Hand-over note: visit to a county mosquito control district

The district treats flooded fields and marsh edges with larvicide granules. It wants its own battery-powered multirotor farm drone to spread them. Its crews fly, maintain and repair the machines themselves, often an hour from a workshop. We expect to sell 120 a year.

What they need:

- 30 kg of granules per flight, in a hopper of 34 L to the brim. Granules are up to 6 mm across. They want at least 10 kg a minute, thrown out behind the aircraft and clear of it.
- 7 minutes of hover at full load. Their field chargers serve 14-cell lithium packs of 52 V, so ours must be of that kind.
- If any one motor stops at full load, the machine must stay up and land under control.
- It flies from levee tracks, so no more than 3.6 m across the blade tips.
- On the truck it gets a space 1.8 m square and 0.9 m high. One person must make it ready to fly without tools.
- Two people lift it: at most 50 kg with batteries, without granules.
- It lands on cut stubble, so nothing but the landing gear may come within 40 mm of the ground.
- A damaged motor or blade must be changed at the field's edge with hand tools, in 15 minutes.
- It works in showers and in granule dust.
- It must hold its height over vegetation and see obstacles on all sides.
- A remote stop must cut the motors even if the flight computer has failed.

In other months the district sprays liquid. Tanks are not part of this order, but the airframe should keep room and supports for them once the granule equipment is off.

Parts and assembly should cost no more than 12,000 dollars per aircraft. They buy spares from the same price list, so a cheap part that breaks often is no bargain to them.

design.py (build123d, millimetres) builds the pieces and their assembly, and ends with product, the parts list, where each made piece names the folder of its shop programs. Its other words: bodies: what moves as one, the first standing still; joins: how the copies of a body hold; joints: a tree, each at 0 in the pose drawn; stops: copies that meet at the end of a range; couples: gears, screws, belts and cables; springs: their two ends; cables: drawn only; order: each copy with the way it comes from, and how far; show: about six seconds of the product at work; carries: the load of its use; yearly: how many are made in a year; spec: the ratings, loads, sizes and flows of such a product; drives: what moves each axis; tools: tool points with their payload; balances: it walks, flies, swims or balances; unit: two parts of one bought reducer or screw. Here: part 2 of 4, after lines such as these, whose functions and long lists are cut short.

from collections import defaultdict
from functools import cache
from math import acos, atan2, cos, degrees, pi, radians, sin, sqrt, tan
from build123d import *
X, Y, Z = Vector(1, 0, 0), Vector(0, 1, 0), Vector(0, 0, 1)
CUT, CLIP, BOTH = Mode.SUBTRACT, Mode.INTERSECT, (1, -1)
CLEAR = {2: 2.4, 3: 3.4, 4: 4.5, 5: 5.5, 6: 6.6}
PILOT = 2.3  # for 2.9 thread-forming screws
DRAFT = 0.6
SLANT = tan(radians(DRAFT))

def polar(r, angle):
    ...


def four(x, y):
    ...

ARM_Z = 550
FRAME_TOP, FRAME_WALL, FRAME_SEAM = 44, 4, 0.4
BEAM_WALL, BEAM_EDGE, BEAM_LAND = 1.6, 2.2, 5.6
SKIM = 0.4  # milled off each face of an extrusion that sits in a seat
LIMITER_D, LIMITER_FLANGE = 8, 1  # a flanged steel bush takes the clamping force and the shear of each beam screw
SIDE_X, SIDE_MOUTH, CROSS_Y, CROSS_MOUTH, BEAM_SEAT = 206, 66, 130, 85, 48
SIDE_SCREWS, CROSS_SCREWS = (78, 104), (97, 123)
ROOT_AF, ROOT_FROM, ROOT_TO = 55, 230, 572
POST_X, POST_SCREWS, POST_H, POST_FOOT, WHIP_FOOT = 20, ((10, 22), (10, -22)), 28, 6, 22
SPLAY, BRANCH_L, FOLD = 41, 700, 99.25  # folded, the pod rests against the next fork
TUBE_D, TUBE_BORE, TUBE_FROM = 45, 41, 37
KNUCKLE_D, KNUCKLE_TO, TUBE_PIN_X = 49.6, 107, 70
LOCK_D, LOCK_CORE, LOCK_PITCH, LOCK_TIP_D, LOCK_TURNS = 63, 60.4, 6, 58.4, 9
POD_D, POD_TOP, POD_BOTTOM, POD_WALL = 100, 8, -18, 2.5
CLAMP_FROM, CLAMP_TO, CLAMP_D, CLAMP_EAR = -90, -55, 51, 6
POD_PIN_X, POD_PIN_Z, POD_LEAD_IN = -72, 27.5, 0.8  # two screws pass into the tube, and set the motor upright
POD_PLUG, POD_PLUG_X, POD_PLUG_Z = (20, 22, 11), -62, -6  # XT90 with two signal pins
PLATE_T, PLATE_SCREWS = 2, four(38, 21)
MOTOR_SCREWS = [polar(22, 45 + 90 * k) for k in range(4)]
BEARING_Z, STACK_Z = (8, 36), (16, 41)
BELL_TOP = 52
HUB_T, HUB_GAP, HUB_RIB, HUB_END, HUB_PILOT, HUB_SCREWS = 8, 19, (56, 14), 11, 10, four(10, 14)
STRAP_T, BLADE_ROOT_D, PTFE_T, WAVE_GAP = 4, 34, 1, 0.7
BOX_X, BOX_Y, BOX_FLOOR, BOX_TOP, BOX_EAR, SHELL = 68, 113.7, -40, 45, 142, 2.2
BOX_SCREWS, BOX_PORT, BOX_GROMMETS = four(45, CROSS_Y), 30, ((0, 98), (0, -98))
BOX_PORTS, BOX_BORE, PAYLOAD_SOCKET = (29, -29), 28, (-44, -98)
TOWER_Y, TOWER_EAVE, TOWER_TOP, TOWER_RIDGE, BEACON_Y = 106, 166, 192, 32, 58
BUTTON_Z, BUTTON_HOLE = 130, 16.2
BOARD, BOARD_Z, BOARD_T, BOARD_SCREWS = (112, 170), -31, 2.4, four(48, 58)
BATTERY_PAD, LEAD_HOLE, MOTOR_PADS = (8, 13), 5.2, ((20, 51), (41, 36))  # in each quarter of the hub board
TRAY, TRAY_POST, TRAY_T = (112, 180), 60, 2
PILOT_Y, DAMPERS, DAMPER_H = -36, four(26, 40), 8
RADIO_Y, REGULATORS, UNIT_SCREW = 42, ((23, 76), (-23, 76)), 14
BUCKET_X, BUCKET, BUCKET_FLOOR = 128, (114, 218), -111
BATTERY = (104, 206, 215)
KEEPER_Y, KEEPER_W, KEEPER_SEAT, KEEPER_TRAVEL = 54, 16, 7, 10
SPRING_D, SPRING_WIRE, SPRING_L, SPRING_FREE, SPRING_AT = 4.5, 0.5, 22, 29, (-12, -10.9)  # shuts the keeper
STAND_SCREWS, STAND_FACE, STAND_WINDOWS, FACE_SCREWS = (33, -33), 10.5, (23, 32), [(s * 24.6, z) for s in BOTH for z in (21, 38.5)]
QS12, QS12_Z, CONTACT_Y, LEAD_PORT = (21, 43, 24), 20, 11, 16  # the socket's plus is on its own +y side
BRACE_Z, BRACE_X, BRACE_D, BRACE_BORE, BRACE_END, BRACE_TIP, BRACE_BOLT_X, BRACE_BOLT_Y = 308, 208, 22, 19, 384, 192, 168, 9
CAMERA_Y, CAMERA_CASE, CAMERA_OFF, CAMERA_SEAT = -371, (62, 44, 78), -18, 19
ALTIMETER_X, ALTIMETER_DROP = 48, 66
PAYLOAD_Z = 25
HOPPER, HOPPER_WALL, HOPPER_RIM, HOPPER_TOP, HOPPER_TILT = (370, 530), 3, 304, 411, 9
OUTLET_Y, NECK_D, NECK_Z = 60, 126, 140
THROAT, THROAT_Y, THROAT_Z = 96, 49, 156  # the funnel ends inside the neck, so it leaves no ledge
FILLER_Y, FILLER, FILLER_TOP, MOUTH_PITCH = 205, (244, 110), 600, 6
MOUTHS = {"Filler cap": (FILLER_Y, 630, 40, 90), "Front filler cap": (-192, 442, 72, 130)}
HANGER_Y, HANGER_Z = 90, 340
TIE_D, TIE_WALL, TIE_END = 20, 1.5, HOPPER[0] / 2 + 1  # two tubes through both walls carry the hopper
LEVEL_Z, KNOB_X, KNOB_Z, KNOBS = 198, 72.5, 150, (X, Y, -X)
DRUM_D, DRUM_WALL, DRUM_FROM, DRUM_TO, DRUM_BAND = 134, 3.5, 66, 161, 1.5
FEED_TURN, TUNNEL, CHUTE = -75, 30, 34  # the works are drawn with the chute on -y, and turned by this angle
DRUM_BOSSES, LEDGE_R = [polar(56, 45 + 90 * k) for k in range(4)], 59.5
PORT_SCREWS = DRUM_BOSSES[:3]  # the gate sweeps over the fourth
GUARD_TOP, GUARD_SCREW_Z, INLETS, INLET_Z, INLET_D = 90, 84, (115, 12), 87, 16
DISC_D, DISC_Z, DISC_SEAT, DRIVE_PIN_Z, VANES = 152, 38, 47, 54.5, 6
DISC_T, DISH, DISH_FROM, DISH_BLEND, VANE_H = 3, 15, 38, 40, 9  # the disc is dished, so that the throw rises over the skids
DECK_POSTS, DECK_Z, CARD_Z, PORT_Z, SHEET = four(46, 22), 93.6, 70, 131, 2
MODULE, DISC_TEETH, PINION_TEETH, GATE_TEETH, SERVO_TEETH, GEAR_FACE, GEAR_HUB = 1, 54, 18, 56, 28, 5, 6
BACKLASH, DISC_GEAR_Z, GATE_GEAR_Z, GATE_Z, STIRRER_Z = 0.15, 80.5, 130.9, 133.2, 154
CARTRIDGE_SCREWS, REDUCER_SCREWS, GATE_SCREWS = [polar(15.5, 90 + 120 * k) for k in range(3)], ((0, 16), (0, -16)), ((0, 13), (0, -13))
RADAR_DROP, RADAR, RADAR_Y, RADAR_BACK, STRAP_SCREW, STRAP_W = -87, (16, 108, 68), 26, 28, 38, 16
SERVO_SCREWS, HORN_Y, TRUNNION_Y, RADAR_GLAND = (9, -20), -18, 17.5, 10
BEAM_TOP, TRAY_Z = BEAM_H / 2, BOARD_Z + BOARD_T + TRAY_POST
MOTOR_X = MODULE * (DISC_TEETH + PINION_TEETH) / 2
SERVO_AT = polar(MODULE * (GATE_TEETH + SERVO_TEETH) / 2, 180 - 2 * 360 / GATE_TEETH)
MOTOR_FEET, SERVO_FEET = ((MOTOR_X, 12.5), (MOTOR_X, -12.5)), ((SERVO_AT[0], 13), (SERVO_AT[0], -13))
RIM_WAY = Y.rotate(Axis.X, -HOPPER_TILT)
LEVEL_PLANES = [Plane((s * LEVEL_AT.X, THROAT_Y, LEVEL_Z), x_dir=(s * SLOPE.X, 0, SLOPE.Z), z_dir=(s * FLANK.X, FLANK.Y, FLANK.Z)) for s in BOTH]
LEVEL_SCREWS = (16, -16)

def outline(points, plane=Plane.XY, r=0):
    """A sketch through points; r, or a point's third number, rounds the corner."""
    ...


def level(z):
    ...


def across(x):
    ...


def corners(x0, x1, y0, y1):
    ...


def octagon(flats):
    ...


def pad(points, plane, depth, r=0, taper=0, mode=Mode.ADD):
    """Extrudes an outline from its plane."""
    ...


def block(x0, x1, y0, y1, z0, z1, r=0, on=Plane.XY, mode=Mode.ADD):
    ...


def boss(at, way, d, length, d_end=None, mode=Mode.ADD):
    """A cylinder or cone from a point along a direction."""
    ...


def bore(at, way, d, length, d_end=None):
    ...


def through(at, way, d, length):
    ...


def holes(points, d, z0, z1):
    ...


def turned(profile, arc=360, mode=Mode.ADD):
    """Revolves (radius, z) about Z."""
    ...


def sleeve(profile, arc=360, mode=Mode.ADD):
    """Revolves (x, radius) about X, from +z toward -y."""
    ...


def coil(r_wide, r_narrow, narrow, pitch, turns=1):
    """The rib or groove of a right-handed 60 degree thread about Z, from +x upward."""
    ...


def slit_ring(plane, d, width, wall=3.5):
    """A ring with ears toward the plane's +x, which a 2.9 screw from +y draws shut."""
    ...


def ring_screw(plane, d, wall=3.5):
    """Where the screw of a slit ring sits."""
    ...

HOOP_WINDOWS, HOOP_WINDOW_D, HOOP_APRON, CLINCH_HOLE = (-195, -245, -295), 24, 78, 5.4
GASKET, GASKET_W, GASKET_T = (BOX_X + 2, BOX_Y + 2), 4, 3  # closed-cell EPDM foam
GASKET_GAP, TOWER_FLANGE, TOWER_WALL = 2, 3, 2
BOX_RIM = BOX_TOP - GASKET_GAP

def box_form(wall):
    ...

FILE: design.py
@cache
def make_electronics_box():
    outer, inner = box_form(0), box_form(SHELL)
    with BuildPart() as p:
        add(outer)
        pad(four(GASKET[0], BOX_EAR), level(BOX_RIM), BEAM_TOP - BOX_RIM, r=8, taper=1)
        add(inner, mode=CUT)
        for x, y in BOX_SCREWS:  # these limit the gasket's squeeze
            boss((x, y, BOX_RIM), Z, 11, BOX_TOP - BOX_RIM)
        for x, y in BOARD_SCREWS:
            boss((x, y, BOX_FLOOR), Z, 8.6, BOARD_Z - BOX_FLOOR, 8.2)
        holes(BOARD_SCREWS, 4, BOARD_Z - 7, BOARD_Z)
        holes(BOX_SCREWS, CLEAR[5], BEAM_TOP, BOX_TOP)
        holes(BOX_GROMMETS, 20, BOX_FLOOR, BOX_FLOOR + SHELL)
        holes([PAYLOAD_SOCKET], BUTTON_HOLE, BOX_FLOOR, BOX_FLOOR + SHELL)
        for x in BOX_PORTS:
            through((x, 0, 0), Y, BOX_BORE, 2 * BOX_EAR)
    return p.part


@cache
def make_tower_gasket():
    with BuildPart() as p:
        pad(four(*GASKET), Plane.XY, GASKET_T, r=10)
        pad(four(GASKET[0] - GASKET_W, GASKET[1] - GASKET_W), Plane.XY, GASKET_T, r=6, mode=CUT)
    return p.part


@cache
def make_beacon_gasket():
    with BuildPart() as p:
        pad(four(28, 17), Plane.XY, GASKET_T, r=6)
        pad(four(28 - GASKET_W, 17 - GASKET_W), Plane.XY, GASKET_T, r=2, mode=CUT)
    return p.part


@cache
def tower_form(wall):
    roof = [(BOX_X + 9, BOX_TOP), (BOX_X + 9, TOWER_EAVE - 7 - 1.25 * wall), (TOWER_RIDGE - wall / 3, TOWER_TOP - wall, 6 - wall)]
    with BuildPart() as p:
        pad(four(BOX_X - wall, TOWER_Y - wall), level(BOX_TOP), TOWER_TOP, r=5 - wall, taper=DRAFT)
        pad(roof + [(-x, *rest) for x, *rest in roof[::-1]], Plane.XZ.offset(-BOX_EAR), 2 * BOX_EAR, mode=CLIP)
    return p.part


@cache
def make_tower(drilled=True):
    outer, inner = tower_form(0), tower_form(TOWER_WALL)
    with BuildPart() as p:
        add(outer)
        pad(four(GASKET[0], BOX_EAR), level(BOX_TOP), TOWER_FLANGE, r=8)
        add(inner, mode=CUT)
        holes(BOX_SCREWS, CLEAR[5], BOX_TOP, BOX_TOP + TOWER_FLANGE)
        for s in BOTH:  # these limit the squeeze of the beacon's gasket
            boss((s * UNIT_SCREW, BEACON_Y, TOWER_TOP), Z, 7.2, GASKET_GAP, 7)
        holes([(s * UNIT_SCREW, BEACON_Y) for s in BOTH], CLEAR[3], TOWER_TOP - 3, TOWER_TOP + GASKET_GAP)
        holes([(0, BEACON_Y)], 10, TOWER_TOP - 3, TOWER_TOP)
        if drilled:
            through((0, TOWER_Y, BUTTON_Z), Y, BUTTON_HOLE, 10)
    return p.part


UNIT_SEATS = [(0, RADIO_Y), *REGULATORS]
CONVERTER_AT, RECEIVER_AT = (0, PILOT_Y), (0, 17.5)  # under the tray


@cache
def make_avionics_tray():
    with BuildPart() as p:
        pad(four(TRAY[0] / 2, TRAY[1] / 2), Plane.XY, TRAY_T, r=6)
        holes(BOARD_SCREWS + [(x, PILOT_Y + y) for x, y in DAMPERS], CLEAR[3], 0, TRAY_T)
        holes([(x + s * UNIT_SCREW, y) for x, y in UNIT_SEATS + [CONVERTER_AT, RECEIVER_AT] for s in BOTH], CLEAR[3], 0, TRAY_T)
        for s in BOTH:
            block(s * 39, s * 51, -46, 46, 0, TRAY_T, r=5, mode=CUT)
    return p.part


@cache
def make_hub_board():
    with BuildPart() as p:
        pad(four(BOARD[0] / 2, BOARD[1] / 2), Plane.XY, BOARD_T)
        holes(BOARD_SCREWS, 3.2, 0, BOARD_T)
        holes(four(*BATTERY_PAD), LEAD_HOLE, 0, BOARD_T)
    return p.part


BUCKET_LIP, BUCKET_FLARE = 2.5, 1.2
BUCKET_SCREWS = [(x - BUCKET_X, s * CROSS_Y) for x in CROSS_SCREWS for s in BOTH]


@cache
def bucket_room():
    with BuildPart() as room:
        pad(four(BUCKET[0] / 2 - SHELL, BUCKET[1] / 2 - SHELL), level(FRAME_TOP + BUCKET_LIP), BUCKET_FLOOR + SHELL - FRAME_TOP - BUCKET_LIP, r=8, taper=DRAFT)
        pad(four(BUCKET[0] / 2 - SHELL + BUCKET_FLARE, BUCKET[1] / 2 - SHELL + BUCKET_FLARE), level(FRAME_TOP + BUCKET_LIP), -3, r=8 + BUCKET_FLARE, taper=30)
    return room.part


@cache
def make_battery_bucket():
    room = bucket_room()
    with BuildPart() as p:
        pad(four(BUCKET[0] / 2, BUCKET[1] / 2), level(FRAME_TOP + BUCKET_LIP), BUCKET_FLOOR - FRAME_TOP - BUCKET_LIP, r=10, taper=DRAFT)
        block(-42, 8, -CROSS_Y - 10, CROSS_Y + 10, FRAME_TOP, FRAME_TOP + BUCKET_LIP, r=6)
        add(room, mode=CUT)
        for y in range(-75, 76, 30):  # flutes down the outer wall
            foot = BUCKET[0] / 2 - (FRAME_TOP - BUCKET_FLOOR) * SLANT
            loft([outline([(x - 0.8, y), (x + 1, y - 3), (x + 1, y + 3)], level(z)) for x, z in ((foot - 0.3, BUCKET_FLOOR), (BUCKET[0] / 2 + 0.2, FRAME_TOP))], mode=CUT)
        for y in (-62, 0, 62):  # air and drain
            block(-32, 32, y - 22, y + 22, BUCKET_FLOOR, BUCKET_FLOOR + SHELL, r=8, mode=CUT)
        holes(BUCKET_SCREWS, LIMITER_D + 0.6, FRAME_TOP, FRAME_TOP + BUCKET_LIP)
    return p.part


@cache
def make_battery_keeper():
    """A spring slides it into the battery's notch, and a thumb screw clamps it"""
    (heel, y), half = SPRING_AT, KEEPER_W / 2
    with BuildPart() as p:
        pad([(-32, y - SPRING_D / 2, 5), (heel, y - SPRING_D / 2), (heel, -half), (10, -half, 4), (10, half, 4), (-32, half, 5)], Plane.XY, STRAP_T)
        with BuildSketch(), Locations((-KEEPER_TRAVEL / 2, 0)):
            SlotCenterToCenter(KEEPER_TRAVEL - 0.4, 5.4)
        extrude(amount=STRAP_T, mode=CUT)
    return p.part


@cache
def make_keeper_spring():
    with BuildPart() as p:
        turned(corners(SPRING_D / 2 - SPRING_WIRE, SPRING_D / 2, 0, SPRING_L))
    return p.part


STAND_HEAD = [(27.5, 18), (27.5, 42, 3), (-27.5, 42, 3), (-27.5, 18)]


def stand_grooves():
    for z in (24.5, 28.5, 32.5):
        for s in BOTH:
            block(-14, 14, s * 24, s * 28, z, z + 2.5, mode=CUT)


def stand_window(z, plane, depth, play=0, mode=Mode.ADD):
    pad(corners(-15 - play, 15 + play, z - play, z + 6 + play), plane, depth, r=2.5 + play, mode=mode)


@cache
def make_socket_stand():
    (heel, off), half, room = SPRING_AT, KEEPER_W / 2 + 0.25, QS12[1] / 2 + 0.25
    spring = Vector(heel, KEEPER_Y + off, KEEPER_SEAT + STRAP_T / 2)
    with BuildPart() as p:
        block(-14, 14, -39, KEEPER_Y, 0, 4, r=4)
        block(-14, 14, spring.Y - 5, KEEPER_Y + 11.5, 0, KEEPER_SEAT + 3, r=3)  # the keeper's guide and its spring's seat
        block(-15, 15, spring.Y - SPRING_D / 2 - 0.3, KEEPER_Y + half, KEEPER_SEAT, KEEPER_SEAT + 3, mode=CUT)
        block(heel + KEEPER_TRAVEL + 1, 13.5, spring.Y - 4.5, KEEPER_Y - half, 0, KEEPER_SEAT + 6.5)
        block(heel - 2, heel + SPRING_L, spring.Y - 2.45, spring.Y + 3, spring.Z - 2.45, spring.Z + 2.45, mode=CUT)
        holes([(0, KEEPER_Y)], CLEAR[5], 0, KEEPER_SEAT)
        pad([(-28.5, 4), (28.5, 4), (26, 18), *STAND_HEAD, (-26, 18)], across(STAND_FACE), -24)
        stand_grooves()
        block(STAND_FACE - QS12[0], STAND_FACE, -room, room, QS12_Z, 42, mode=CUT)  # QS12 socket
        for s in BOTH:
            pad([(s * 20, 5), (s * 25, 5), (s * 23.5, 17), (s * 20, 17)], across(STAND_FACE), -3, mode=CUT)
            for z in (6, 9, 12):
                block(STAND_FACE - 1.2, STAND_FACE, s * (5 + z / 2), s * 20, z, z + 1.5, mode=CUT)
            boss((0, s * CONTACT_Y, 0), -Z, LEAD_PORT - 0.4, BEAM_LAND + 1)  # lines the beam's hole
            holes([(0, s * CONTACT_Y)], LEAD_PORT - 2.6, -BEAM_LAND - 1, QS12_Z)
        holes([(0, y) for y in STAND_SCREWS], CLEAR[4], 0, 4)
        for y, z in FACE_SCREWS:
            bore((STAND_FACE, y, z), -X, 1.7, 6)
    return p.part


@cache
def make_socket_cover():
    """Its two windows take the ribs of the battery socket."""
    with BuildPart() as p:
        pad(STAND_HEAD, across(STAND_FACE), 2)
        pad(corners(-21.5, 21.5, 18, 42), across(STAND_FACE), 3.5, r=3)
        stand_grooves()
        for z in STAND_WINDOWS:
            stand_window(z, across(STAND_FACE), 4, 0.2, CUT)
        for y, z in FACE_SCREWS:
            bore((STAND_FACE, y, z), X, CLEAR[2], 4)
    return p.part


# ---------------------------------------------------------------- sensor mounts

def post_foot():
    (x, y), _ = POST_SCREWS
    pad([(x - 7, -y - 7, 6), (x + 7, -y - 7, 6), (POST_X + 19, 0, 16), (x + 7, y + 7, 6), (x - 7, y + 7, 6)], Plane.XY, POST_FOOT)
    holes(POST_SCREWS, 3.2, 0, POST_FOOT)


@cache
def make_antenna_post():
    with BuildPart() as p:
        post_foot()
        boss((POST_X, 0, 0), Z, 32, POST_H - 5)
        boss((POST_X, 0, POST_H - 5), Z, 32, 5, 42)
        bore((POST_X, 0, 0), Z, 26, POST_H)
    return p.part


@cache
def make_whip_foot():
    with BuildPart() as p:
        post_foot()
        boss((POST_X, 0, 0), Z, 24, 10, 18)
        boss((POST_X, 0, 10), Z, 18, WHIP_FOOT - 10, 16)
        bore((POST_X, 0, 0), Z, 14, WHIP_FOOT - 2.5, 12.5)  # room for the nut's spanner and the SMA plug
        bore((POST_X, 0, 0), Z, 6.5, WHIP_FOOT)  # SMA bulkhead
    return p.part


def root_band(way):
    """Half of a clamp round the root arm, above it or below."""
    with BuildPart() as band:
        pad(octagon(ROOT_AF + 8), across(-STRAP_W / 2), STRAP_W)
        block(-STRAP_W / 2, STRAP_W / 2, -STRAP_SCREW - 7, STRAP_SCREW + 7, -6.5, 6.5, r=6)
        pad(octagon(ROOT_AF), across(-STRAP_W), 2 * STRAP_W, mode=CUT)
        holes([(0, STRAP_SCREW), (0, -STRAP_SCREW)], CLEAR[4], -7, 7)
        split(bisect_by=Plane((0, 0, way * 0.75), z_dir=Z * way))
    return band.part


@cache
def make_radar_strap():
    return root_band(1)


@cache
def make_radar_hanger():
    band = root_band(-1).rotate(Axis.Z, -45)
    with BuildPart() as p:
        add(band)
        boss((0, 0, -ROOT_AF / 2 - 1), -Z, 15, 12, 22)
        pad([(-16, -38), (5, -38), (2, RADAR_DROP + 34), (13, RADAR_DROP + 7), (13, RADAR_DROP - 11, 4), (-25, RADAR_DROP - 11, 4), (-25, RADAR_DROP + 16)], Plane.XZ.offset(-6), 12)
        block(-17.2, 6.2, -7, 7, RADAR_DROP - 6.2, RADAR_DROP + 6.2, mode=CUT)
        through((-9, 0, RADAR_DROP + 21), Y, 16, 14)
        for x in SERVO_SCREWS:
            through((x, 0, RADAR_DROP), Y, 1.7, 14)
        bridge = [(5, 6.5), (11, 6.5), (11, -5), (TRUNNION_Y, -5), (TRUNNION_Y, 15.5, 5), (6, 15.5), (5, 12)]  # round the servo's back to the second pivot
        pad([(y, RADAR_DROP + z, *r) for y, z, *r in bridge], across(-5), 12)
        bore((0, TRUNNION_Y, RADAR_DROP), -Y, PILOT, 7)
    return p.part


HORN_SCREWS, RADAR_SCREWS = (6, -6), (RADAR_Y + 24, RADAR_Y - 24)


@cache
def make_radar_cradle():
    """About the tilt axis."""
    with BuildPart() as p:
        pad([(-11, -11, 9), (RADAR_BACK, -24), (RADAR_BACK, 24), (-11, 11, 9)], Plane.XZ.offset(-HORN_Y), 4)
        pad(corners(HORN_Y - 4, RADAR_Y + 34, -26, 26), across(RADAR_BACK), -4, r=3)
        pad([(-6, -6, 5), (RADAR_BACK, -20), (RADAR_BACK, 20), (-6, 6, 5)], Plane.XZ.offset(-TRUNNION_Y - 4), 3.5)
        through((0, TRUNNION_Y, 0), Y, 6.3, 10)
        through((RADAR_BACK, RADAR_Y + 8, 0), X, 20, 10)
        for y in RADAR_SCREWS:
            through((RADAR_BACK, y, 0), X, CLEAR[3], 10)
        for z in HORN_SCREWS:
            through((0, HORN_Y, z), Y, CLEAR[2], 10)
    return p.part


CAMERA_RING = Plane((0, 0, 0), x_dir=-Z, z_dir=Y)
CASE_SCREWS, CAMERA_SHELF = ((CAMERA_OFF - 3, 12), (CAMERA_OFF - 3, -12)), 7.2

@cache
def make_camera_clamp():
    with BuildPart() as p:
        block(CAMERA_OFF - 30, CAMERA_OFF + 30, -18, 18, CAMERA_SEAT - CAMERA_SHELF, CAMERA_SEAT, r=4)
        block(-9, 9, -9, 9, 8, CAMERA_SEAT)
        slit_ring(CAMERA_RING, BRACE_D, 18)
        holes(CASE_SCREWS, 3.2, CAMERA_SEAT - CAMERA_SHELF, CAMERA_SEAT)
    return p.part


LENS_Z = 56


@cache
def make_camera_case():
    w, d, h = CAMERA_CASE
    with BuildPart() as p:
        pad(corners(-w / 2, w / 2, 0, h), Plane.XZ.offset(-d / 2), d, r=5)
        chamfer(p.faces().sort_by(Axis.Y)[0].edges(), 1.5)
        pad(corners(2 - w / 2, w / 2 - 2, 6, h - 2), Plane.XZ.offset(-d / 2), d - 3, r=3, mode=CUT)
        bore((0, -d / 2, LENS_Z), Y, 20, 3, 16)
        pad(corners(8 - w / 2, w / 2 - 8, 6, 20), Plane.XZ.offset(d / 2), -1.2, r=6, mode=CUT)
        for s in BOTH:
            bore((s * UNIT_SCREW, -d / 2, LENS_Z - 10), Y, CLEAR[3], 3)
        holes([(x - CAMERA_OFF, y) for x, y in CASE_SCREWS], PILOT, 0, 6)
    return p.part


ALTIMETER_RINGS = [Plane((s * ALTIMETER_X, 0, 0), x_dir=Y, z_dir=X) for s in BOTH]
ALTIMETER_SCREWS = ((26, -22), (-26, 22))


@cache
def make_altimeter_cage():
    top, floor = 26 - ALTIMETER_DROP, -ALTIMETER_DROP
    with BuildPart() as p:
        block(-55, 55, -34, 34, floor, top, r=5)
        block(-52, 52, -31, 31, floor + 3, top, r=3, mode=CUT)
        for s in BOTH:
            pad([(-8, -10), (8, -10), (32, top), (32, top - 5), (-32, top - 5), (-32, top)], across(s * ALTIMETER_X - 3), 6)
        for ring in ALTIMETER_RINGS:
            slit_ring(ring, BRACE_D, 10)
        for x in (-28, 0, 28):
            pad(corners(x - 11, x + 11, floor + 6, top - 5), Plane.XZ.offset(-40), 80, r=4, mode=CUT)
        holes([(0, 0)], 36, floor, floor + 3)
        holes(ALTIMETER_SCREWS, CLEAR[3], floor, floor + 3)
    return p.part


# ---------------------------------------------------------------- hopper and spreader

def hopper_form(wall, past=0):
    """The hopper's mass, less a wall; the necks run on by past."""
    half, long = HOPPER[0] / 2 - wall, HOPPER[1] / 2 - wall
    throat, rim, up = THROAT / 2 - 0.66 * wall, Z * (HOPPER_RIM + 0.5 * wall), X.cross(RIM_WAY)
    ribs = [Pos(0, y, z - k * MOUTH_PITCH) * Rot(0, 0, 90) * coil(d / 2 - 0.5, d / 2 + 1.8, 0.7, MOUTH_PITCH) for y, z, _, d in MOUTHS.values() for k in (2, 3)]
    with BuildPart() as stack:
        block(wall - FILLER[0] / 2, FILLER[0] / 2 - wall, FILLER_Y - FILLER[1] / 2 + wall, FILLER_Y + FILLER[1] / 2 - wall, HOPPER_RIM + 10, FILLER_TOP - wall, r=48 - wall)
        fillet(stack.edges().group_by(Axis.Z)[-1], 6 - wall)
    with BuildPart() as p:
        pad(four(half, long), level(THROAT_Z), HOPPER_TOP - wall - THROAT_Z, r=72 - wall)
        fillet(p.edges().group_by(Axis.Z)[-1], 56 - wall)
        split(bisect_by=Plane(rim, z_dir=up))
        loft([outline(four(throat, throat), Plane((0, THROAT_Y, THROAT_Z + 0.75 * wall), x_dir=X, z_dir=up), throat - 4), p.faces().sort_by(Axis((0, 0, 0), up))[0]], ruled=True)
        fillet([edge for edge in p.edges() if all(abs((edge @ t - rim).dot(up)) < 0.01 for t in (0, 0.5, 1))], 12 - wall)
        with BuildSketch(Plane((0, 12, HOPPER_TOP + 24), x_dir=Y, z_dir=X)) as bead:  # stiffens the top
            SlotCenterToCenter(200, 2 * (30 + wall))
            split(bisect_by=Plane.XZ)
        revolve(bead.sketch, Axis((0, 0, HOPPER_TOP + 24), Y), mode=CUT)
        necks = [boss((0, OUTLET_Y, NECK_Z - past), Z, NECK_D - 2 * wall, THROAT_Z - NECK_Z + past + 20, mode=Mode.PRIVATE)]
        for y, z, length, d in MOUTHS.values():
            necks.append(boss((0, y, z - length), Z, d - 2 * wall, length + past, mode=Mode.PRIVATE))
        for lump in (stack.part, *necks):
            before = p.part
            add(lump)
            fillet(new_edges(before, lump, combined=p.part), 3 + wall)
        if not wall:
            add(ribs)
    return p.part


RIVET_NUT_D = {3: 5, 5: 7}
HOPPER_HOLES = ([((x, y, HANGER_Z), X * (-x / abs(x)), TIE_D) for x, y in four(HOPPER[0] / 2, HANGER_Y)]
                + [(Vector(0, OUTLET_Y, KNOB_Z) + out * (NECK_D / 2), -out, RIVET_NUT_D[5]) for out in KNOBS]
                + [(plane.origin + plane.x_dir * x, -plane.z_dir, RIVET_NUT_D[3]) for plane in LEVEL_PLANES for x in LEVEL_SCREWS])


@cache
def make_hopper():
    outer, inner = hopper_form(0), hopper_form(HOPPER_WALL, 1)
    with BuildPart() as p:
        add(outer)
        add(inner, mode=CUT)
        for at, way, d in HOPPER_HOLES:
            through(at, way, d, 10)
    return p.part


@cache
def make_tie_bar():
    with BuildPart() as p:
        sleeve(corners(-TIE_END, TIE_END, TIE_D / 2 - TIE_WALL, TIE_D / 2))
    return p.part


@cache
def make_filler_cap(name):
    r = MOUTHS[name][3] / 2 + 0.5
    groove = coil(r - 0.5, r + 1.8, 1.3, MOUTH_PITCH).rotate(Axis.Z, 120)
    with BuildPart() as p:
        turned([(0, 0), (r, 0), (r, -24), (r + 1, -25), (r + 5, -25), (r + 5, 1), (r + 3, 3), (0, 3)])
        with BuildSketch(level(-25)):
            with PolarLocations(r + 6.5, 12):
                RectangleRounded(6, 13, 2.5)
        extrude(amount=25)
        boss((0, 0, 3), Z, 26, 4, 20)
        holes([(0, 0)], 2, 0, 7)  # vent
        for k in range(2, 6):
            add(Pos(0, 0, (30 / 360 - k) * MOUTH_PITCH) * groove, mode=CUT)
    return p.part


HANGER_RING = Plane((0, 0, 0), x_dir=X, z_dir=-Y)


@cache
def make_hopper_hanger():
    """On a long brace; a tie bar is screwed to its eye."""
    face, eye = TIE_END - BRACE_X, PAYLOAD_Z + HANGER_Z - BRACE_Z
    with BuildPart() as p:
        pad([(face, eye), (face, 4), (-9, -11), (6, 13), (face + 7, eye - 9), (face + 7, eye)], Plane.XZ.offset(-8), 16)
        boss((face, 0, eye), X, TIE_D + 6, 7)
        slit_ring(HANGER_RING, BRACE_D, 16)
        through((face, 0, eye), X, CLEAR[5], 20)
    return p.part


GUARD_SCREWS = [Vector(polar(1, angle)) for angle in (190, 270, 350)]


def guard_holes():
    for out in GUARD_SCREWS:
        through(out * (DRUM_D / 2) + Z * GUARD_SCREW_Z, out, CLEAR[4], 10)


@cache
def make_spreader_housing():
    """A drum, parted into a chute and a dry room for the drive."""
    r, inner, ledge = DRUM_D / 2, DRUM_D / 2 - DRUM_WALL, PORT_Z - GASKET_GAP
    with BuildPart() as works:
        block(-r, r, -CHUTE, SHELL - CHUTE, DRUM_FROM, ledge)
        block(-r, r, -CHUTE, -TUNNEL, ledge - 3, ledge)  # seat of the gasket
        for x, y in DRUM_BOSSES:
            boss((x, y, PORT_Z), -Z, 6.5, PORT_Z - DRUM_FROM)
            pad(corners(0, 10, -SHELL / 2, SHELL / 2), Plane((x, y, ledge), x_dir=(x, y, 0), z_dir=-Z), ledge - DRUM_FROM)
        boss((0, 0, 0), Z, DRUM_D - SHELL, DRUM_TO, mode=CLIP)
        holes(PORT_SCREWS, PILOT, PORT_Z - 8.5, PORT_Z)
        holes(DRUM_BOSSES, PILOT, DRUM_FROM, DRUM_FROM + 8.5)
    with BuildPart() as p:
        turned([(r - SHELL, DRUM_FROM), (r, DRUM_FROM), (r, NECK_Z), (r + DRUM_BAND, NECK_Z + DRUM_BAND), (r + DRUM_BAND, DRUM_TO), (inner + 1.5, DRUM_TO), (inner, DRUM_TO - 1.5),
                (inner, ledge), (LEDGE_R, ledge), (LEDGE_R, ledge - 2), (r - SHELL, ledge - 7)])
        add(works.part.rotate(Axis.Z, FEED_TURN))
        for out in KNOBS:  # each groove takes the flange of a nut in the hopper's neck, so the drum goes on one way only
            boss(out * KNOB_X + Z * KNOB_Z, -out, 13, 7)
            block(LEDGE_R, NECK_D / 2 + 1, -6.3, 6.3, KNOB_Z - 6.3, DRUM_TO, on=Plane((0, 0, 0), x_dir=out, z_dir=Z), mode=CUT)
            bore(out * KNOB_X + Z * KNOB_Z, -out, CLEAR[5], 10)
        for angle in INLETS:
            through((*polar(r, angle), INLET_Z), Vector(polar(1, angle)), INLET_D, 12)
        guard_holes()
    return p.part


@cache
def make_port_gasket():  # closed-cell EPDM foam
    outer = DRUM_D - 2 * DRUM_WALL - 0.2
    with BuildPart() as p:
        turned(corners(LEDGE_R, outer / 2, 0, GASKET_T))
        block(-outer, outer, -CHUTE, -TUNNEL, 0, GASKET_T)
        boss((0, 0, 0), Z, outer, GASKET_T, mode=CLIP)
    return p.part


@cache
def make_spreader_guard():
    """A flared shield over the front half of the disc."""
    r = DRUM_D / 2
    with BuildPart() as p:
        revolve(outline([(-r, GUARD_TOP), (-r - 3, GUARD_TOP), (-r - 3, 77), (-106, 55), (-109, 29), (-106.5, 29), (-103.7, 53.5), (-r, 76)], Plane.XZ), Axis.Z, 180)
        guard_holes()
    return p.part


@cache
def make_spreader_disc():
    r, floor = DISC_D / 2, DISC_Z + DISC_T
    dish = lambda z: [(DISH_FROM, z, DISH_BLEND), (r, z + (r - DISH_FROM) * tan(radians(DISH)))]
    with BuildPart() as vane:
        with BuildSketch(level(DISC_Z)):
            with BuildLine():
                ThreePointArc((24, -1), (50, 0), (r - 3, 15))
                Line((r - 3, 15), (r - 4.5, 17))
                ThreePointArc((r - 4.5, 17), (49.5, 2.4), (24, 1.5))
                Line((24, 1.5), (24, -1))
            make_face()
        extrude(amount=DRUM_FROM - DISC_Z, dir=Z)
        turned([(20, floor - 1), *dish(floor - 1), *dish(floor + VANE_H)[::-1], (20, floor + VANE_H)], mode=CLIP)
    with BuildPart() as p:
        turned([(2.7, DISC_SEAT), (14, DISC_SEAT), (20, DISC_Z), *dish(DISC_Z), *dish(floor)[::-1], (22, floor), (15, DISC_SEAT + 4), (10, DISC_SEAT + 5), (10, DRIVE_PIN_Z + 2),
                (4.1, DRIVE_PIN_Z + 2), (4.1, DISC_SEAT + 2.5), (2.7, DISC_SEAT + 2.5)])
        with PolarLocations(0, VANES):
            add(vane.part)
        block(-11, 11, -1.55, 1.55, DRIVE_PIN_Z - 1.5, DRIVE_PIN_Z + 3, mode=CUT)
    return p.part


@cache
def make_base_plate():
    with BuildPart() as p:
        boss((0, 0, 0), Z, DRUM_D, SHEET)
        pad([(-35, -CHUTE), (35, -CHUTE), (35, -52), (19, -61), (0, -64), (-19, -61), (-35, -52)], Plane.XY, SHEET, r=3, mode=CUT)
        holes([(0, 58)], 3, 0, SHEET)  # drain
        holes([(0, 0)], 22.2, 0, SHEET)
        holes(DRUM_BOSSES + DECK_POSTS + CARTRIDGE_SCREWS, CLEAR[3], 0, SHEET)
    return p.part


@cache
def make_drive_deck():
    with BuildPart() as p:
        pad(four(53, 28), Plane.XY, SHEET, r=7)
        holes([(0, 0), (MOTOR_X, 0)], 14.2, 0, SHEET)
        holes(DECK_POSTS + [*REDUCER_SCREWS, *MOTOR_FEET, *SERVO_FEET], CLEAR[3], 0, SHEET)
        for s in BOTH:  # the leads of motor and servo are laid in from the side
            block(s * 21, s * 40, 17.5, 40, 0, SHEET, r=3, mode=CUT)
    return p.part


def sector(r0, r1, half, middle):
    with BuildSketch() as fan:
        Circle(r1)
        Polygon((0, 0), polar(2 * r1, middle - half), polar(2 * r1, middle + half), align=None, mode=CLIP)
        if r0:
            Rectangle(4 * r1, 2 * r0, rotation=middle - 90, mode=CUT)
    return fan.sketch


@cache
def make_port_plate():
    with BuildPart() as p:
        boss((0, 0, 0), Z, DRUM_D - 2 * DRUM_WALL - 0.6, SHEET)
        extrude(sector(CHUTE, 58, 33, 270), SHEET, mode=CUT)
        holes([(0, 0)], 12.2, 0, SHEET)
        holes(PORT_SCREWS, CLEAR[3], 0, SHEET)
    return p.part


@cache
def make_gate():
    with BuildPart() as p:
        boss((0, 0, 0), Z, 36, SHEET)
        extrude(sector(0, 61, 39, 270), SHEET)
        holes([(0, 0)], 18.2, 0, SHEET)  # takes the O-ring between hub and port plate
        holes(GATE_SCREWS, 3, 0, SHEET)
    return p.part


GATE_FLANGE = 6  # holds a 6 x 12 x 4 lip seal
# The port plate centres the hub; the stirrer's shaft passes clear through it, and touches only the lip seal
GATE_HUB = [(3.5, -15.5), (5.68, -15.5), (5.98, -15.2), (5.98, 0), (16.5, 0), (16.5, GATE_FLANGE), (6.3, GATE_FLANGE), (6, GATE_FLANGE - 0.3), (6, GATE_FLANGE - 4), (3.5, GATE_FLANGE - 4)]
GATE_FLAT = 5.2


@cache
def make_gate_hub():
    with BuildPart() as p:
        turned(GATE_HUB)
        block(GATE_FLAT, 7, -7, 7, GATE_HUB[0][1], GATE_HUB[0][1] + GEAR_HUB, mode=CUT)
        holes(GATE_SCREWS, CLEAR[3], 0, GATE_FLANGE)
    return p.part


STIRRER_W, STIRRER_ARM, STIRRER_TIP, STIRRER_BEND, STIRRER_R = 14, 36, 16, 30, 3
STIRRER_HUB_D, STIRRER_HUB_H, STIRRER_BORE, STIRRER_SCREW = 26, 8, 6, 9
SHEAR_PIN = 2  # soft aluminium: it lets go at 2 N m, before the reducer is harmed


@cache
def make_stirrer_hub():
    with BuildPart() as p:
        turned(corners(STIRRER_BORE / 2, STIRRER_HUB_D / 2, 0, STIRRER_HUB_H))
        holes([(0, s * STIRRER_SCREW) for s in BOTH], 3, 0, STIRRER_HUB_H)
        through((0, 0, STIRRER_HUB_H / 2), X, SHEAR_PIN, STIRRER_HUB_D)
    return p.part


@cache
def make_stirrer():
    tip = Vector(STIRRER_ARM, SHEET / 2) + Vector(*polar(STIRRER_TIP, STIRRER_BEND))
    with BuildPart() as p:
        with BuildLine(Plane.XZ) as path:
            FilletPolyline((0, SHEET / 2), (STIRRER_ARM, SHEET / 2), (tip.X, tip.Y), radius=STIRRER_R + SHEET / 2)
        sweep(outline(corners(-STIRRER_W / 2, STIRRER_W / 2, 0, SHEET), Plane.YZ), path.line)
        mirror(about=Plane.YZ)
        holes([(0, 0)], STIRRER_BORE + 0.3, 0, SHEET)
        holes([(s * STIRRER_SCREW, 0) for s in BOTH], CLEAR[3], 0, SHEET)
    return p.part


def d_shape(d, flat, plane=Plane.XY):
    with BuildSketch(plane) as sketch:
        Circle(d / 2)
        with Locations((flat + d / 2, 0)):
            Rectangle(d, d, mode=CUT)
    return sketch.sketch


CARTRIDGE_Z = 58
BEARING_PRESS = 0.012  # outer rings in N7 seats
DISC_BEARING_SEAT = 16.03 / 2  # 688 bearings slide in, with retaining compound
CARTRIDGE = [(6, 0), (20, 0), (20, 6), (11, 6), (11, 20.5), (10.5, 21), (8.3, 21), (DISC_BEARING_SEAT, 20.7), (DISC_BEARING_SEAT, 5), (7, 5), (7, 1), (6, 1)]


@cache
def make_bearing_cartridge():
    with BuildPart() as p:
        turned(CARTRIDGE)
        holes(CARTRIDGE_SCREWS, 3, 0, 6)
    return p.part


BEARING_SPACER = corners(4.1, 5.1, 0, 6)  # between the inner rings


@cache
def make_bearing_spacer():
    with BuildPart() as p:
        turned(BEARING_SPACER)
    return p.part


SHAFT_FROM, SHAFT_STEP, SHAFT_COLLAR, SHAFT_TO, SHAFT_FLAT = 37, 50, CARTRIDGE_Z + 21, 102, 3.2
JOURNAL, SEAL_LAND = 8.006, 7.96  # k5 in the 688 bearings, which slide over the seal's land
DISC_SHAFT = [(0, SHAFT_FROM), (1.9, SHAFT_FROM), (2.5, SHAFT_FROM + 0.6), (2.5, SHAFT_STEP), (3.6, SHAFT_STEP), (SEAL_LAND / 2, SHAFT_STEP + 1), (SEAL_LAND / 2, CARTRIDGE_Z + 4.5),
              (JOURNAL / 2, CARTRIDGE_Z + 5), (JOURNAL / 2, SHAFT_COLLAR), (5, SHAFT_COLLAR), (5, DISC_GEAR_Z), (3.99, DISC_GEAR_Z), (3.99, SHAFT_TO - 0.5), (3.5, SHAFT_TO), (0, SHAFT_TO)]


@cache
def make_disc_shaft():
    with BuildPart() as p:
        turned(DISC_SHAFT)
        block(SHAFT_FLAT, 5, -5, 5, DISC_GEAR_Z + GEAR_FACE, SHAFT_TO, mode=CUT)
        through((0, 0, DRIVE_PIN_Z), X, 3, 10)
    return p.part


# teeth, bore, hub
GEARS = {"Disc gear": (DISC_TEETH, 8, 22), "Motor pinion": (PINION_TEETH, 4, 13), "Gate gear": (GATE_TEETH, 12, 26), "Servo gear": (SERVO_TEETH, 6, 16)}


@cache
def make_gear(teeth, hole, hub):
    """An involute spur gear with a tooth and a set screw on +x."""
    pitch = MODULE * teeth / 2
    base, root, tip = pitch * cos(radians(20)), pitch - 1.25 * MODULE, pitch + MODULE
    involute = lambda r: tan(a := acos(min(base / r, 1))) - a
    half = lambda r: degrees((pi * MODULE / 2 - BACKLASH) / (2 * pitch) + involute(pitch) - involute(r))
    start = max(base, root)
    with BuildPart() as p:
        with BuildSketch():
            with BuildLine():
                for k in range(teeth):
                    at = 360 * k / teeth
                    for s in BOTH:
                        ThreePointArc(*(polar(r, at + s * half(r)) for r in (start, pitch, tip)))
                        if start > root:
                            Line(polar(root, at + s * half(start)), polar(start, at + s * half(start)))
                    ThreePointArc(polar(tip, at - half(tip)), polar(tip, at), polar(tip, at + half(tip)))
                    ThreePointArc(polar(root, at + half(start)), polar(root, at + 180 / teeth), polar(root, at + 360 / teeth - half(start)))
            make_face()
        extrude(amount=GEAR_FACE, dir=Z)
        boss((0, 0, GEAR_FACE), Z, hub, GEAR_HUB)
        holes([(0, 0)], hole, 0, GEAR_FACE + GEAR_HUB)
        bore((0, 0, GEAR_FACE + GEAR_HUB / 2), X, 3, hub)
    return p.part


CARD = (104, 56)


@cache
def make_spreader_board():
    with BuildPart() as p:
        pad(four(CARD[0] / 2, CARD[1] / 2), Plane.XY, 1.6)
        holes(DECK_POSTS, 3.2, 0, 1.6)
        holes([(0, 0)], 24, 0, 1.6)
    return p.part


# ---------------------------------------------------------------- bought parts

HEAD, KEY, NUT = {2: 3.8, 3: 5.5, 4: 7, 5: 8.5, 6: 10}, {2: 1.5, 3: 2.5, 4: 3, 5: 4, 6: 5}, {4: (7, 3.2, 5), 5: (8, 4.7, 6.2), 6: (10, 5.2, 7)}


def hexagon(flats):
    return [polar(flats / sqrt(3), 60 * k) for k in range(6)]


@cache
def make_cap_screw(d, length):
    with BuildPart() as p:
        turned([(0, -length), (0.38 * d, -length), (d / 2, 0.12 * d - length), (d / 2, 0), (HEAD[d] / 2, 0), (HEAD[d] / 2, d), (0, d)])
        pad(hexagon(KEY[d]), level(d), -0.55 * d, mode=CUT)
    return p.part


@cache
def make_button_screw():
    with BuildPart() as p:
        turned([(0, -8), (1.55, -8), (2, -7.5), (2, 0), (3.8, 0), (3.8, 0.3), (3.45, 0.9), (1.55, 2.2), (0, 2.2)])
        pad(hexagon(2.5), level(2.2), -1.3, mode=CUT)
    return p.part


@cache
def make_tapping_screw(d, length):
    with BuildPart() as p:
        turned([(0, -length), (0.1 * d, -length), (d / 2, 0.8 * d - length), (d / 2, 0), (0.95 * d, 0), (0.95 * d, 0.48 * d), (0.62 * d, 0.83 * d), (0, 0.83 * d)])
        with BuildSketch(level(0.4 * d)):
            Rectangle(d, d / 5)
            Rectangle(d / 5, d)
        extrude(amount=d, mode=CUT)
    return p.part


@cache
def make_set_screw(d, length):
    with BuildPart() as p:
        turned([(0, -length), (0.38 * d, -length), (d / 2, 0.12 * d - length), (d / 2, 0), (0, 0)])
        pad(hexagon(d / 2), Plane.XY, -d / 2, mode=CUT)
    return p.part


@cache
def make_thumb_screw():
    with BuildPart() as p:
        turned([(0, -16), (2, -16), (2.5, -15.5), (2.5, 0), (5, 0), (5, 7.5), (0, 7.5)])
        pad([polar(10 - 0.6 * (k % 2), 9 * k) for k in range(40)], level(7.5), 4)
    return p.part


@cache
def make_lock_nut(d):
    flats, body, high = NUT[d]
    with BuildPart() as p:
        pad(hexagon(flats), Plane.XY, body)
        boss((0, 0, body), Z, 0.94 * flats, high - body, 0.8 * flats)
        holes([(0, 0)], d, 0, high)
    return p.part


@cache
def make_wing_nut():
    with BuildPart() as p:
        boss((0, 0, 0), Z, 10, 6.5, 8)
        for s in BOTH:
            pad([(s * x, z) for x, z in ((3, 2.3), (4.6, 2.3), (9.5, 6), (12.5, 11.5), (8.5, 13), (3, 6.5))], Plane.XZ.offset(-1), 2)
        holes([(0, 0)], 5, 0, 13)
    return p.part


@cache
def make_ring(hole, d, z0, z1):
    """A washer, spacer, insert or bearing ring."""
    with BuildPart() as p:
        turned(corners(hole / 2, d / 2, z0, z1))
    return p.part


@cache
def make_pin(d, length):
    with BuildPart() as p:
        boss((0, 0, 0), Z, d, length)
        chamfer(p.edges().filter_by(GeomType.CIRCLE), d / 10)
    return p.part


LIMITER_L = FRAME_TOP - BEAM_TOP + SKIM


@cache
def make_limiter(length):
    with BuildPart() as p:
        turned([(2.6, -length), (LIMITER_D / 2, -length), (LIMITER_D / 2, 0), (6, 0), (6, LIMITER_FLANGE), (2.6, LIMITER_FLANGE)])
    return p.part


@cache
def make_o_ring(bore_d, cord):
    with BuildPart() as p:
        Torus((bore_d + cord) / 2, cord / 2)
    return p.part


@cache
def make_clinch_nut():
    with BuildPart() as p:
        turned([(2, -0.9), (CLINCH_HOLE / 2, -0.9), (CLINCH_HOLE / 2, 0), (3.95, 0), (3.95, 2), (2, 2)])
    return p.part


@cache
def make_rivet_nut(d):
    with BuildPart() as p:
        turned([(d / 2, -d - 5), (RIVET_NUT_D[d] / 2, -d - 5), (RIVET_NUT_D[d] / 2, 0), (d + 1, 0), (d + 1, 1), (d / 2, 1)])
    return p.part


@cache
def make_spring_pin(d, length, slotted=True):
    with BuildPart() as p:
        turned([(0.3 * d, 0), (0.43 * d, 0), (d / 2, 0.6), (d / 2, length - 0.6), (0.43 * d, length), (0.3 * d, length)])
        if slotted:
            block(-0.1, 0.1, 0, d, 0, length, mode=CUT)
    return p.part


@cache
def make_shear_pin():
    with BuildPart() as p:
        boss((0, 0, 0), Z, SHEAR_PIN, STIRRER_HUB_D)
        chamfer(p.edges().filter_by(GeomType.CIRCLE), 0.2)
        boss((0, 0, STIRRER_HUB_D - 9), Z, SHEAR_PIN + 0.1, 8)  # the knurl that keeps it in the hub
    return p.part


@cache
def make_shaft_clip():
    with BuildPart() as p:
        turned(corners(4.5, 9.25, 0, 1.1))
        block(0, 10, -3.8, 3.8, 0, 1.1, mode=CUT)
    return p.part


@cache
def make_standoff(length, stud):
    with BuildPart() as p:
        pad(hexagon(5.5), Plane.XY, length)
        if stud:
            boss((0, 0, 0), -Z, 3, stud)
        holes([(0, 0)], 3, length - 10 if stud else 0, length)
    return p.part


@cache
def make_grommet(hole, wall, face=1.5):
    r, lip = hole / 2, 1 + 0.075 * hole
    with BuildPart() as p:
        turned([(r - 1.2, -face), (r + lip, -face), (r + lip, 0), (r, 0), (r, wall), (r + lip, wall), (r + lip, wall + 1.5), (r - 1.2, wall + 1.5)])
    return p.part


@cache
def make_pod_socket():
    long, wide, high = POD_PLUG
    with BuildPart() as p:
        pad(four(wide / 2, high / 2), Plane.YZ, long, r=2)
        for s in BOTH:
            bore((0, s * wide / 4, 0), X, 4.5, 10)
    return p.part


@cache
def make_pod_plug():
    long, wide, high = POD_PLUG
    with BuildPart() as p:
        pad(four(wide / 2, high / 2), Plane.YZ, -long, r=2)
        for s in BOTH:
            boss((0, s * wide / 4, 0), X, 4.5, 9)
    return p.part


@cache
def make_branch_tube():
    with BuildPart() as p:
        sleeve(corners(TUBE_FROM, BRANCH_L + CLAMP_TO, TUBE_BORE / 2, TUBE_D / 2))
        through((TUBE_PIN_X, 0, 0), Y, 4, LOCK_D)
        through((BRANCH_L + POD_PIN_X, 0, 0), Z, 4.1, LOCK_D)
    return p.part


@cache
def make_brace(half, bolt):
    with BuildPart() as p:
        sleeve(corners(-half, half, BRACE_BORE / 2, BRACE_D / 2))
        holes([(bolt, 0), (-bolt, 0)], 4.2, -BRACE_D, BRACE_D)
    return p.part


@cache
def make_motor_stator():  # 90 x 25, 36 teeth, on a spoked carrier
    (low, high), (z0, z1), seat = BEARING_Z, STACK_Z, (24 - BEARING_PRESS) / 2
    with BuildPart() as p:
        turned([(seat, low), (28, low), (28, low + 6), (15, low + 6), (15, 27), (29, 27), (29, z0), (33, z0), (33, z1), (29, z1), (29, 31), (15, 31), (15, high + 6), (seat, high + 6),
                (seat, high), (10.5, high), (10.5, low + 6), (seat, low + 6)])
        holes([polar(22, 60 * k) for k in range(6)], 12, 26, 32)
        holes(MOTOR_SCREWS, 4, low, low + 6)
        with BuildSketch(level(z0)):
            with PolarLocations(38.7, 36):
                Rectangle(12.4, 5)
        extrude(amount=z1 - z0)
    return p.part


@cache
def make_motor_bell():
    r, top, hub, (z0, z1) = POD_D / 2, BELL_TOP, BEARING_Z[1] + 6, STACK_Z
    with BuildPart() as p:
        turned([(0, 4), (5.5, 4), (6, 4.5), (6, 6.85), (4.5, 6.85), (4.5, 8), (6, 8), (6, hub), (7.5, hub), (7.5, hub + 1), (22, hub + 1), (25, top - 3), (r - 3, top - 3), (r - 3, z1),
                (r - 4.5, z1), (r - 4.5, z0), (r - 2, z0), (r - 2, POD_TOP + 2), (r, POD_TOP + 2), (r, top - 1.5), (r - 1.5, top), (HUB_PILOT / 2 - 0.02, top), (HUB_PILOT / 2 - 0.02, top + 3), (0, top + 3)])
        with Locations((0, 0, top - 5.5)), PolarLocations(r, 12):  # fan outlets
            Box(10, 17, 4, mode=CUT)
        holes(HUB_SCREWS, 4, hub, top)
    return p.part


ESC = (54, 52, 13)


@cache
def make_speed_controller():
    with BuildPart() as p:
        pad(four(ESC[0] / 2, ESC[1] / 2), Plane.XY, 8, r=3)
        for y in (-18, -6, 6, 18):  # capacitors
            boss((-8, y, 8), X, 10, 22)
        for s in BOTH:  # terminals
            block(s * 18, s * ESC[0] / 2, -14, 14, 8, ESC[2])
    return p.part


LAMP_SCREWS = PLATE_SCREWS[1:3]


@cache
def make_lamp():
    x = LAMP_SCREWS[0][0]
    with BuildPart() as p:
        block(x - 12, x + 6, -28, 28, -13, 0, r=7)
        fillet(p.edges().group_by(Axis.Z)[0], 6)
        holes(LAMP_SCREWS, CLEAR[3], -13, 0)
        holes(LAMP_SCREWS, 6.5, -13, -2)
    return p.part


@cache
def make_gps_puck():
    with BuildPart() as p:
        turned([(0, 0), (38, 0), (42, 3), (42, 13), (39, 16), (20, 17), (19.5, 16.4), (19, 17), (0, 17)])
        for s in BOTH:  # status lights
            block(-5, 5, s * 33, s * 43, 8, 17, mode=CUT)
    return p.part


SMA, SMA_L = 6.35, 11  # the 1/4-36 thread of an SMA bulkhead


@cache
def make_whip():
    with BuildPart() as p:
        turned([(0, -SMA_L), (SMA / 2, -SMA_L), (SMA / 2, 0), (6.5, 0), (6.5, 18), (5.5, 22), (4, 156), (2.5, 158), (0, 158)])
    return p.part


SMA_PLUG_L = 10


@cache
def make_antenna_plug():
    with BuildPart() as p:
        pad(hexagon(8), level(4), -7)
        boss((0, 0, 0), -Z, 4.5, SMA_PLUG_L)
        holes([(0, 0)], SMA, 0, 4)
    return p.part


@cache
def make_radar():
    deep, wide, high = RADAR
    with BuildPart() as p:
        pad(corners(RADAR_Y - wide / 2, RADAR_Y + wide / 2, -high / 2, high / 2), across(RADAR_BACK), 9, r=5)
        pad(corners(RADAR_Y - 45, RADAR_Y + 45, 2 - high / 2, high / 2 - 2), across(RADAR_BACK + 9), deep - 9, r=6, taper=10)
        with Locations(*(Plane((RADAR_BACK + 9, RADAR_Y + y, z), z_dir=X) for y, z in four(49.5, 27))):
            Cylinder(3, 6, mode=CUT)
        pad([(RADAR_Y + 46, -22), (RADAR_Y + 36, -13), (RADAR_Y + 36, 13), (RADAR_Y + 46, 22)], across(RADAR_BACK + deep), -2, mode=CUT)
        gland = Plane((RADAR_BACK + 4.5, RADAR_Y + wide / 2, 0), x_dir=Z, z_dir=Y)
        pad(hexagon(8), gland, 4)
        boss(gland.origin, Y, 7.5, RADAR_GLAND, 5)
        for y in RADAR_SCREWS:
            bore((RADAR_BACK, y, 0), X, 3, 8)
    return p.part


@cache
def make_tilt_servo():
    with BuildPart() as p:
        block(-17, 6, -12, 10, -6, 6)
        block(-23, 12, -8, -6, -6, 6)
        boss((0, -12, 0), -Y, 11, 2)
        bore((0, -14, 0), Y, 5.06, 6)
        for x in SERVO_SCREWS:
            through((x, -7, 0), Y, CLEAR[2], 3)
    return p.part


@cache
def make_tilt_horn():
    with BuildPart() as p:
        pad(four(4, 9), Plane.XZ.offset(-HORN_Y), -3, r=3.5)
        boss((0, HORN_Y, 0), Y, 5, 10)
        for z in HORN_SCREWS:
            bore((0, HORN_Y, z), Y, 2, 3)
    return p.part


@cache
def make_unit(x, y, z, fins=0):
    """A cased electronic unit with two M3 holes in its underside."""
    with BuildPart() as p:
        pad(four(x / 2, y / 2), Plane.XY, z, r=3)
        if fins:
            with Locations((0, 0, z)), GridLocations(4, 0, fins, 1):
                Box(2, y, 6, mode=CUT)
        else:
            chamfer(p.edges().group_by(Axis.Z)[-1], 2)
        holes([(UNIT_SCREW, 0), (-UNIT_SCREW, 0)], 3, 0, 8)
    return p.part


AUTOPILOT, RADIO, REGULATOR, CONVERTER, RECEIVER, BEACON, CAMERA = (64, 92, 28), (68, 34, 18), (40, 22, 13), (40, 60, 16), (40, 26, 12), (60, 38, 27), (40, 40, 26)


@cache
def make_autopilot():
    x, y, z = AUTOPILOT
    with BuildPart() as p:
        pad(four(x / 2, y / 2), Plane.XY, z, r=4)
        with Locations((0, 0, z)), GridLocations(0, 6, 1, 13):
            Box(x, 3.5, 12, mode=CUT)
        with Locations(*(Plane((u, -y / 2, 11), z_dir=Y) for u in (-21, -7, 7, 21))):  # sockets
            Cylinder(5, 8)
        holes(DAMPERS, 3, 0, 7)
    return p.part


@cache
def make_damper():
    with BuildPart() as p:
        turned([(0, 5), (1.5, 5), (1.5, 0), (5, 0), (5, DAMPER_H), (1.5, DAMPER_H), (1.5, DAMPER_H + 5), (0, DAMPER_H + 5)])
    return p.part


@cache
def make_button():
    with BuildPart() as p:
        turned([(0, -24), (8, -24), (8, 0), (9.5, 0), (9, 2), (6, 2), (6, 3.5), (0, 3.5)])
    return p.part


@cache
def make_panel_nut(d, flats):
    with BuildPart() as p:
        pad(hexagon(flats), Plane.XY, 3)
        holes([(0, 0)], d, 0, 3)
    return p.part

@cache
def make_camera():
    with BuildPart() as p:
        block(-CAMERA[0] / 2, CAMERA[0] / 2, -14, CAMERA[1] - 14, 0, CAMERA[2], r=4)
        boss((0, 10, 0), -Z, 15, 4)
        holes([(UNIT_SCREW, 0), (-UNIT_SCREW, 0)], 3, 0, 8)
    return p.part


@cache
def make_altimeter():
    with BuildPart() as p:
        block(-41, 41, -32, 32, -16, 0, r=6)
        chamfer(p.edges().group_by(Axis.Z)[0], 2)
        holes(ALTIMETER_SCREWS, 3, -8, 0)
    return p.part


@cache
def make_level_sensor():
    with BuildPart() as p:
        block(-21, 21, -13, 13, 0, 18, r=4)
        holes([(x, 0) for x in LEVEL_SCREWS], 3.2, 0, 18)
        holes([(x, 0) for x in LEVEL_SCREWS], 6.5, 4, 18)
    return p.part


@cache
def make_battery():
    x, y, z = BATTERY
    ledge = BEAM_TOP + KEEPER_SEAT - BUCKET_FLOOR - SHELL
    with BuildPart() as p:
        pad(four(x / 2, y / 2), Plane.XY, z, r=8)
        chamfer(p.edges().group_by(Axis.Z)[-1] + p.edges().group_by(Axis.Z)[0], 5)
        pad([(-65, z), (65, z), (55, z + 28, 8), (-55, z + 28, 8)], across(-26), 20)
        pad([(-52, z), (52, z), (46, z + 19, 4), (-46, z + 19, 4)], across(-26), 20, mode=CUT)
        pad(four(x / 2 + 2, y / 2 + 3), level(ledge - 8), 8, r=8)  # guide band
        pad(four(x / 2 + 2, y / 2 + 3), level(ledge - 8), -16, r=8, taper=15)
        for s in BOTH:  # it latches either way round
            block(s * (x / 2 - 8), s * x, -70, 70, ledge, ledge + 6, mode=CUT)
    return p.part


@cache
def make_battery_socket():
    x, y, z = QS12
    with BuildPart() as p:
        pad(four(x / 2, y / 2), Plane.XY, z, r=3)
        holes([(0, s * CONTACT_Y) for s in BOTH], 12, z - 12, z)
        for at in STAND_WINDOWS:
            stand_window(at - QS12_Z, across(x / 2), 2)
    return p.part


@cache
def make_battery_plug():
    x, y, z = QS12
    with BuildPart() as p:
        pad(four(x / 2, y / 2), level(z), 14, r=3)
        for s in BOTH:
            boss((0, s * CONTACT_Y, z), -Z, 12, 11)
    return p.part


PAYLOAD_PLUG_L, PAYLOAD_SOCKET_L = 46, 10


@cache
def make_payload_socket():
    with BuildPart() as p:
        turned([(0, -PAYLOAD_SOCKET_L), (8, -PAYLOAD_SOCKET_L), (8, 0), (9.5, 0), (9.5, 3), (7.5, 3), (7.5, 10), (6, 10), (6, 2), (0, 2)])
    return p.part


@cache
def make_payload_plug():
    with BuildPart() as p:
        turned([(0, 3), (6, 3), (6, 10), (8.5, 10), (8.5, 20), (7.5, 20), (7.5, 36), (5.5, 40), (5.5, PAYLOAD_PLUG_L), (0, PAYLOAD_PLUG_L)])
    return p.part


@cache
def make_lip_seal(shaft):
    r = shaft / 2
    with BuildPart() as p:
        turned([(r, 0), (r + 3, 0), (r + 3, 3.8), (r + 2, 3.8), (r + 2, 1.2), (r + 0.8, 1.2), (r + 0.8, 3), (r, 3)])
    return p.part


DECK_TOP, MOTOR_H, REDUCER_H, SERVO_H = DECK_Z + SHEET, 27, 22, 23


@cache
def make_disc_motor():
    with BuildPart() as p:
        turned([(2.03, 0), (16, 0), (16, MOTOR_H - 2), (14, MOTOR_H), (0, MOTOR_H), (0, 20), (2.03, 20)])
        holes([(x - MOTOR_X, y) for x, y in MOTOR_FEET], 3, 0, 8)
    return p.part


@cache
def make_reducer():
    with BuildPart() as p:
        boss((0, 0, 0), Z, 28, REDUCER_H)
        block(-5, 5, -20, 20, 0, 8, r=4)
        turned([(0, 0), (6.53, 0), (6.53, 16), (3.03, 16), (3.03, REDUCER_H), (0, REDUCER_H)], mode=CUT)
        holes(REDUCER_SCREWS, 3, 0, 8)
    return p.part


@cache
def make_reducer_input():
    with BuildPart() as p:
        boss((0, 0, 0), Z, 13, 10)
        extrude(d_shape(8, SHAFT_FLAT + 0.01), SHAFT_TO - DECK_TOP, mode=CUT)
    return p.part


@cache
def make_reducer_output():
    top = STIRRER_Z + SHEET - DECK_TOP
    with BuildPart() as p:
        turned([(0, 10.5), (6.5, 10.5), (6.5, 15.9), (3, 15.9), (3, top), (0, top)])
        through((0, 0, top - SHEET - STIRRER_HUB_H / 2), X, SHEAR_PIN, 8)
    return p.part


@cache
def make_gate_servo():
    with BuildPart() as p:
        block(-10, 10, -18.5, 18.5, 0, SERVO_H, r=3)
        holes([(0, SERVO_AT[1])], 6.06, SERVO_H - 8, SERVO_H)
        holes([(0, y) for _, y in SERVO_FEET], 3, 0, 8)
    return p.part


# ---------------------------------------------------------------- where each copy lies, in the order of assembly

# Every nut on the airframe is a lock nut. Every screw in tapped metal, thumb screws apart, takes medium thread locker.
AT, BODIES = defaultdict(list), defaultdict(list, frame=[])
JOINS, JOINTS, STOPS, DRIVES, SPRINGS, ORDER = [], [], [], [], [], []
WORLD, MIDDLE, PAYLOAD = Location(), Pos(0, 0, ARM_Z), Pos(0, 0, PAYLOAD_Z)
OUTLET = PAYLOAD * Pos(0, OUTLET_Y, 0)
WORKS, FLIP, TAPPER = OUTLET * Rot(0, 0, FEED_TURN), Rot(180, 0, 0), "Tapping screw"


def point(frame, *at):
    return [round(v, 3) for v in (frame * Pos(*at)).position]


def heading(frame, way):
    return [round(v, 6) for v in (frame * Pos(Vector(way).normalized())).position - frame.position]


def seat(at, out):
    return Plane(Vector(at), z_dir=out).location


def name_copy(piece, place, body):
    AT[piece].append(place)
    BODIES[body].append(name := f"{piece}-{len(AT[piece])}")
    return name


class Bench:
    """A run of assembly steps in one frame; what is put there belongs to one body unless another is named."""

    def __init__(self, frame=WORLD, body="frame", steps=None):
        self.frame, self.body, self.steps = frame, body, [] if steps is None else steps

    def on(self, frame=WORLD, body=None):
        return Bench(self.frame * frame, body or self.body, self.steps)

    def step(self, names, way=None, travel=0, **how):
        self.steps.append({"put": names, **({"from": heading(self.frame, way), "travel": travel} if travel else {}), **how})
        return names

    def copy(self, piece, place=WORLD, body=None):
        return name_copy(piece, self.frame * place, body or self.body)

    def put(self, piece, place=WORLD, way=None, travel=0, body=None, **how):
        return self.step([self.copy(piece, place, body)], way, travel, **how)[0]

    def fasten(self, piece, spots, out, travel=30):
        """Screws or nuts that bear at the spots and come from the side that they face."""
        return self.step([self.copy(piece, seat(at, out)) for at in spots], out, travel)

    def screw_on(self, piece, place, lead, turns, beyond, body):
        """A nut with a modelled thread comes along its own axis, and is turned home."""
        axis = Vector(heading(self.frame * place, Z))
        return self.put(piece, place, body=body, path=[list(axis * (lead * turns)), list(axis * beyond)], lead=lead, at=point(self.frame * place, 0, 0))

    def mount(self, name, group, way=None, travel=0):
        self.steps.append({"group": name, "steps": group.steps})
        self.step(["@" + name], way, travel)

    def beam_screws(self, spots, out, limiter="Limiter", screw="Screw M5x12"):
        """Each screw clamps a steel bush on the beam, and the nylon lies under the bush's flange."""
        self.fasten(limiter, spots, out, 12)
        self.fasten(screw, [Vector(at) + out * LIMITER_FLANGE for at in spots], out)

    def pinch(self, ring, d, wall=3.5):
        self.put(TAPPER, ring_screw(ring, d, wall), ring.y_dir, 12)
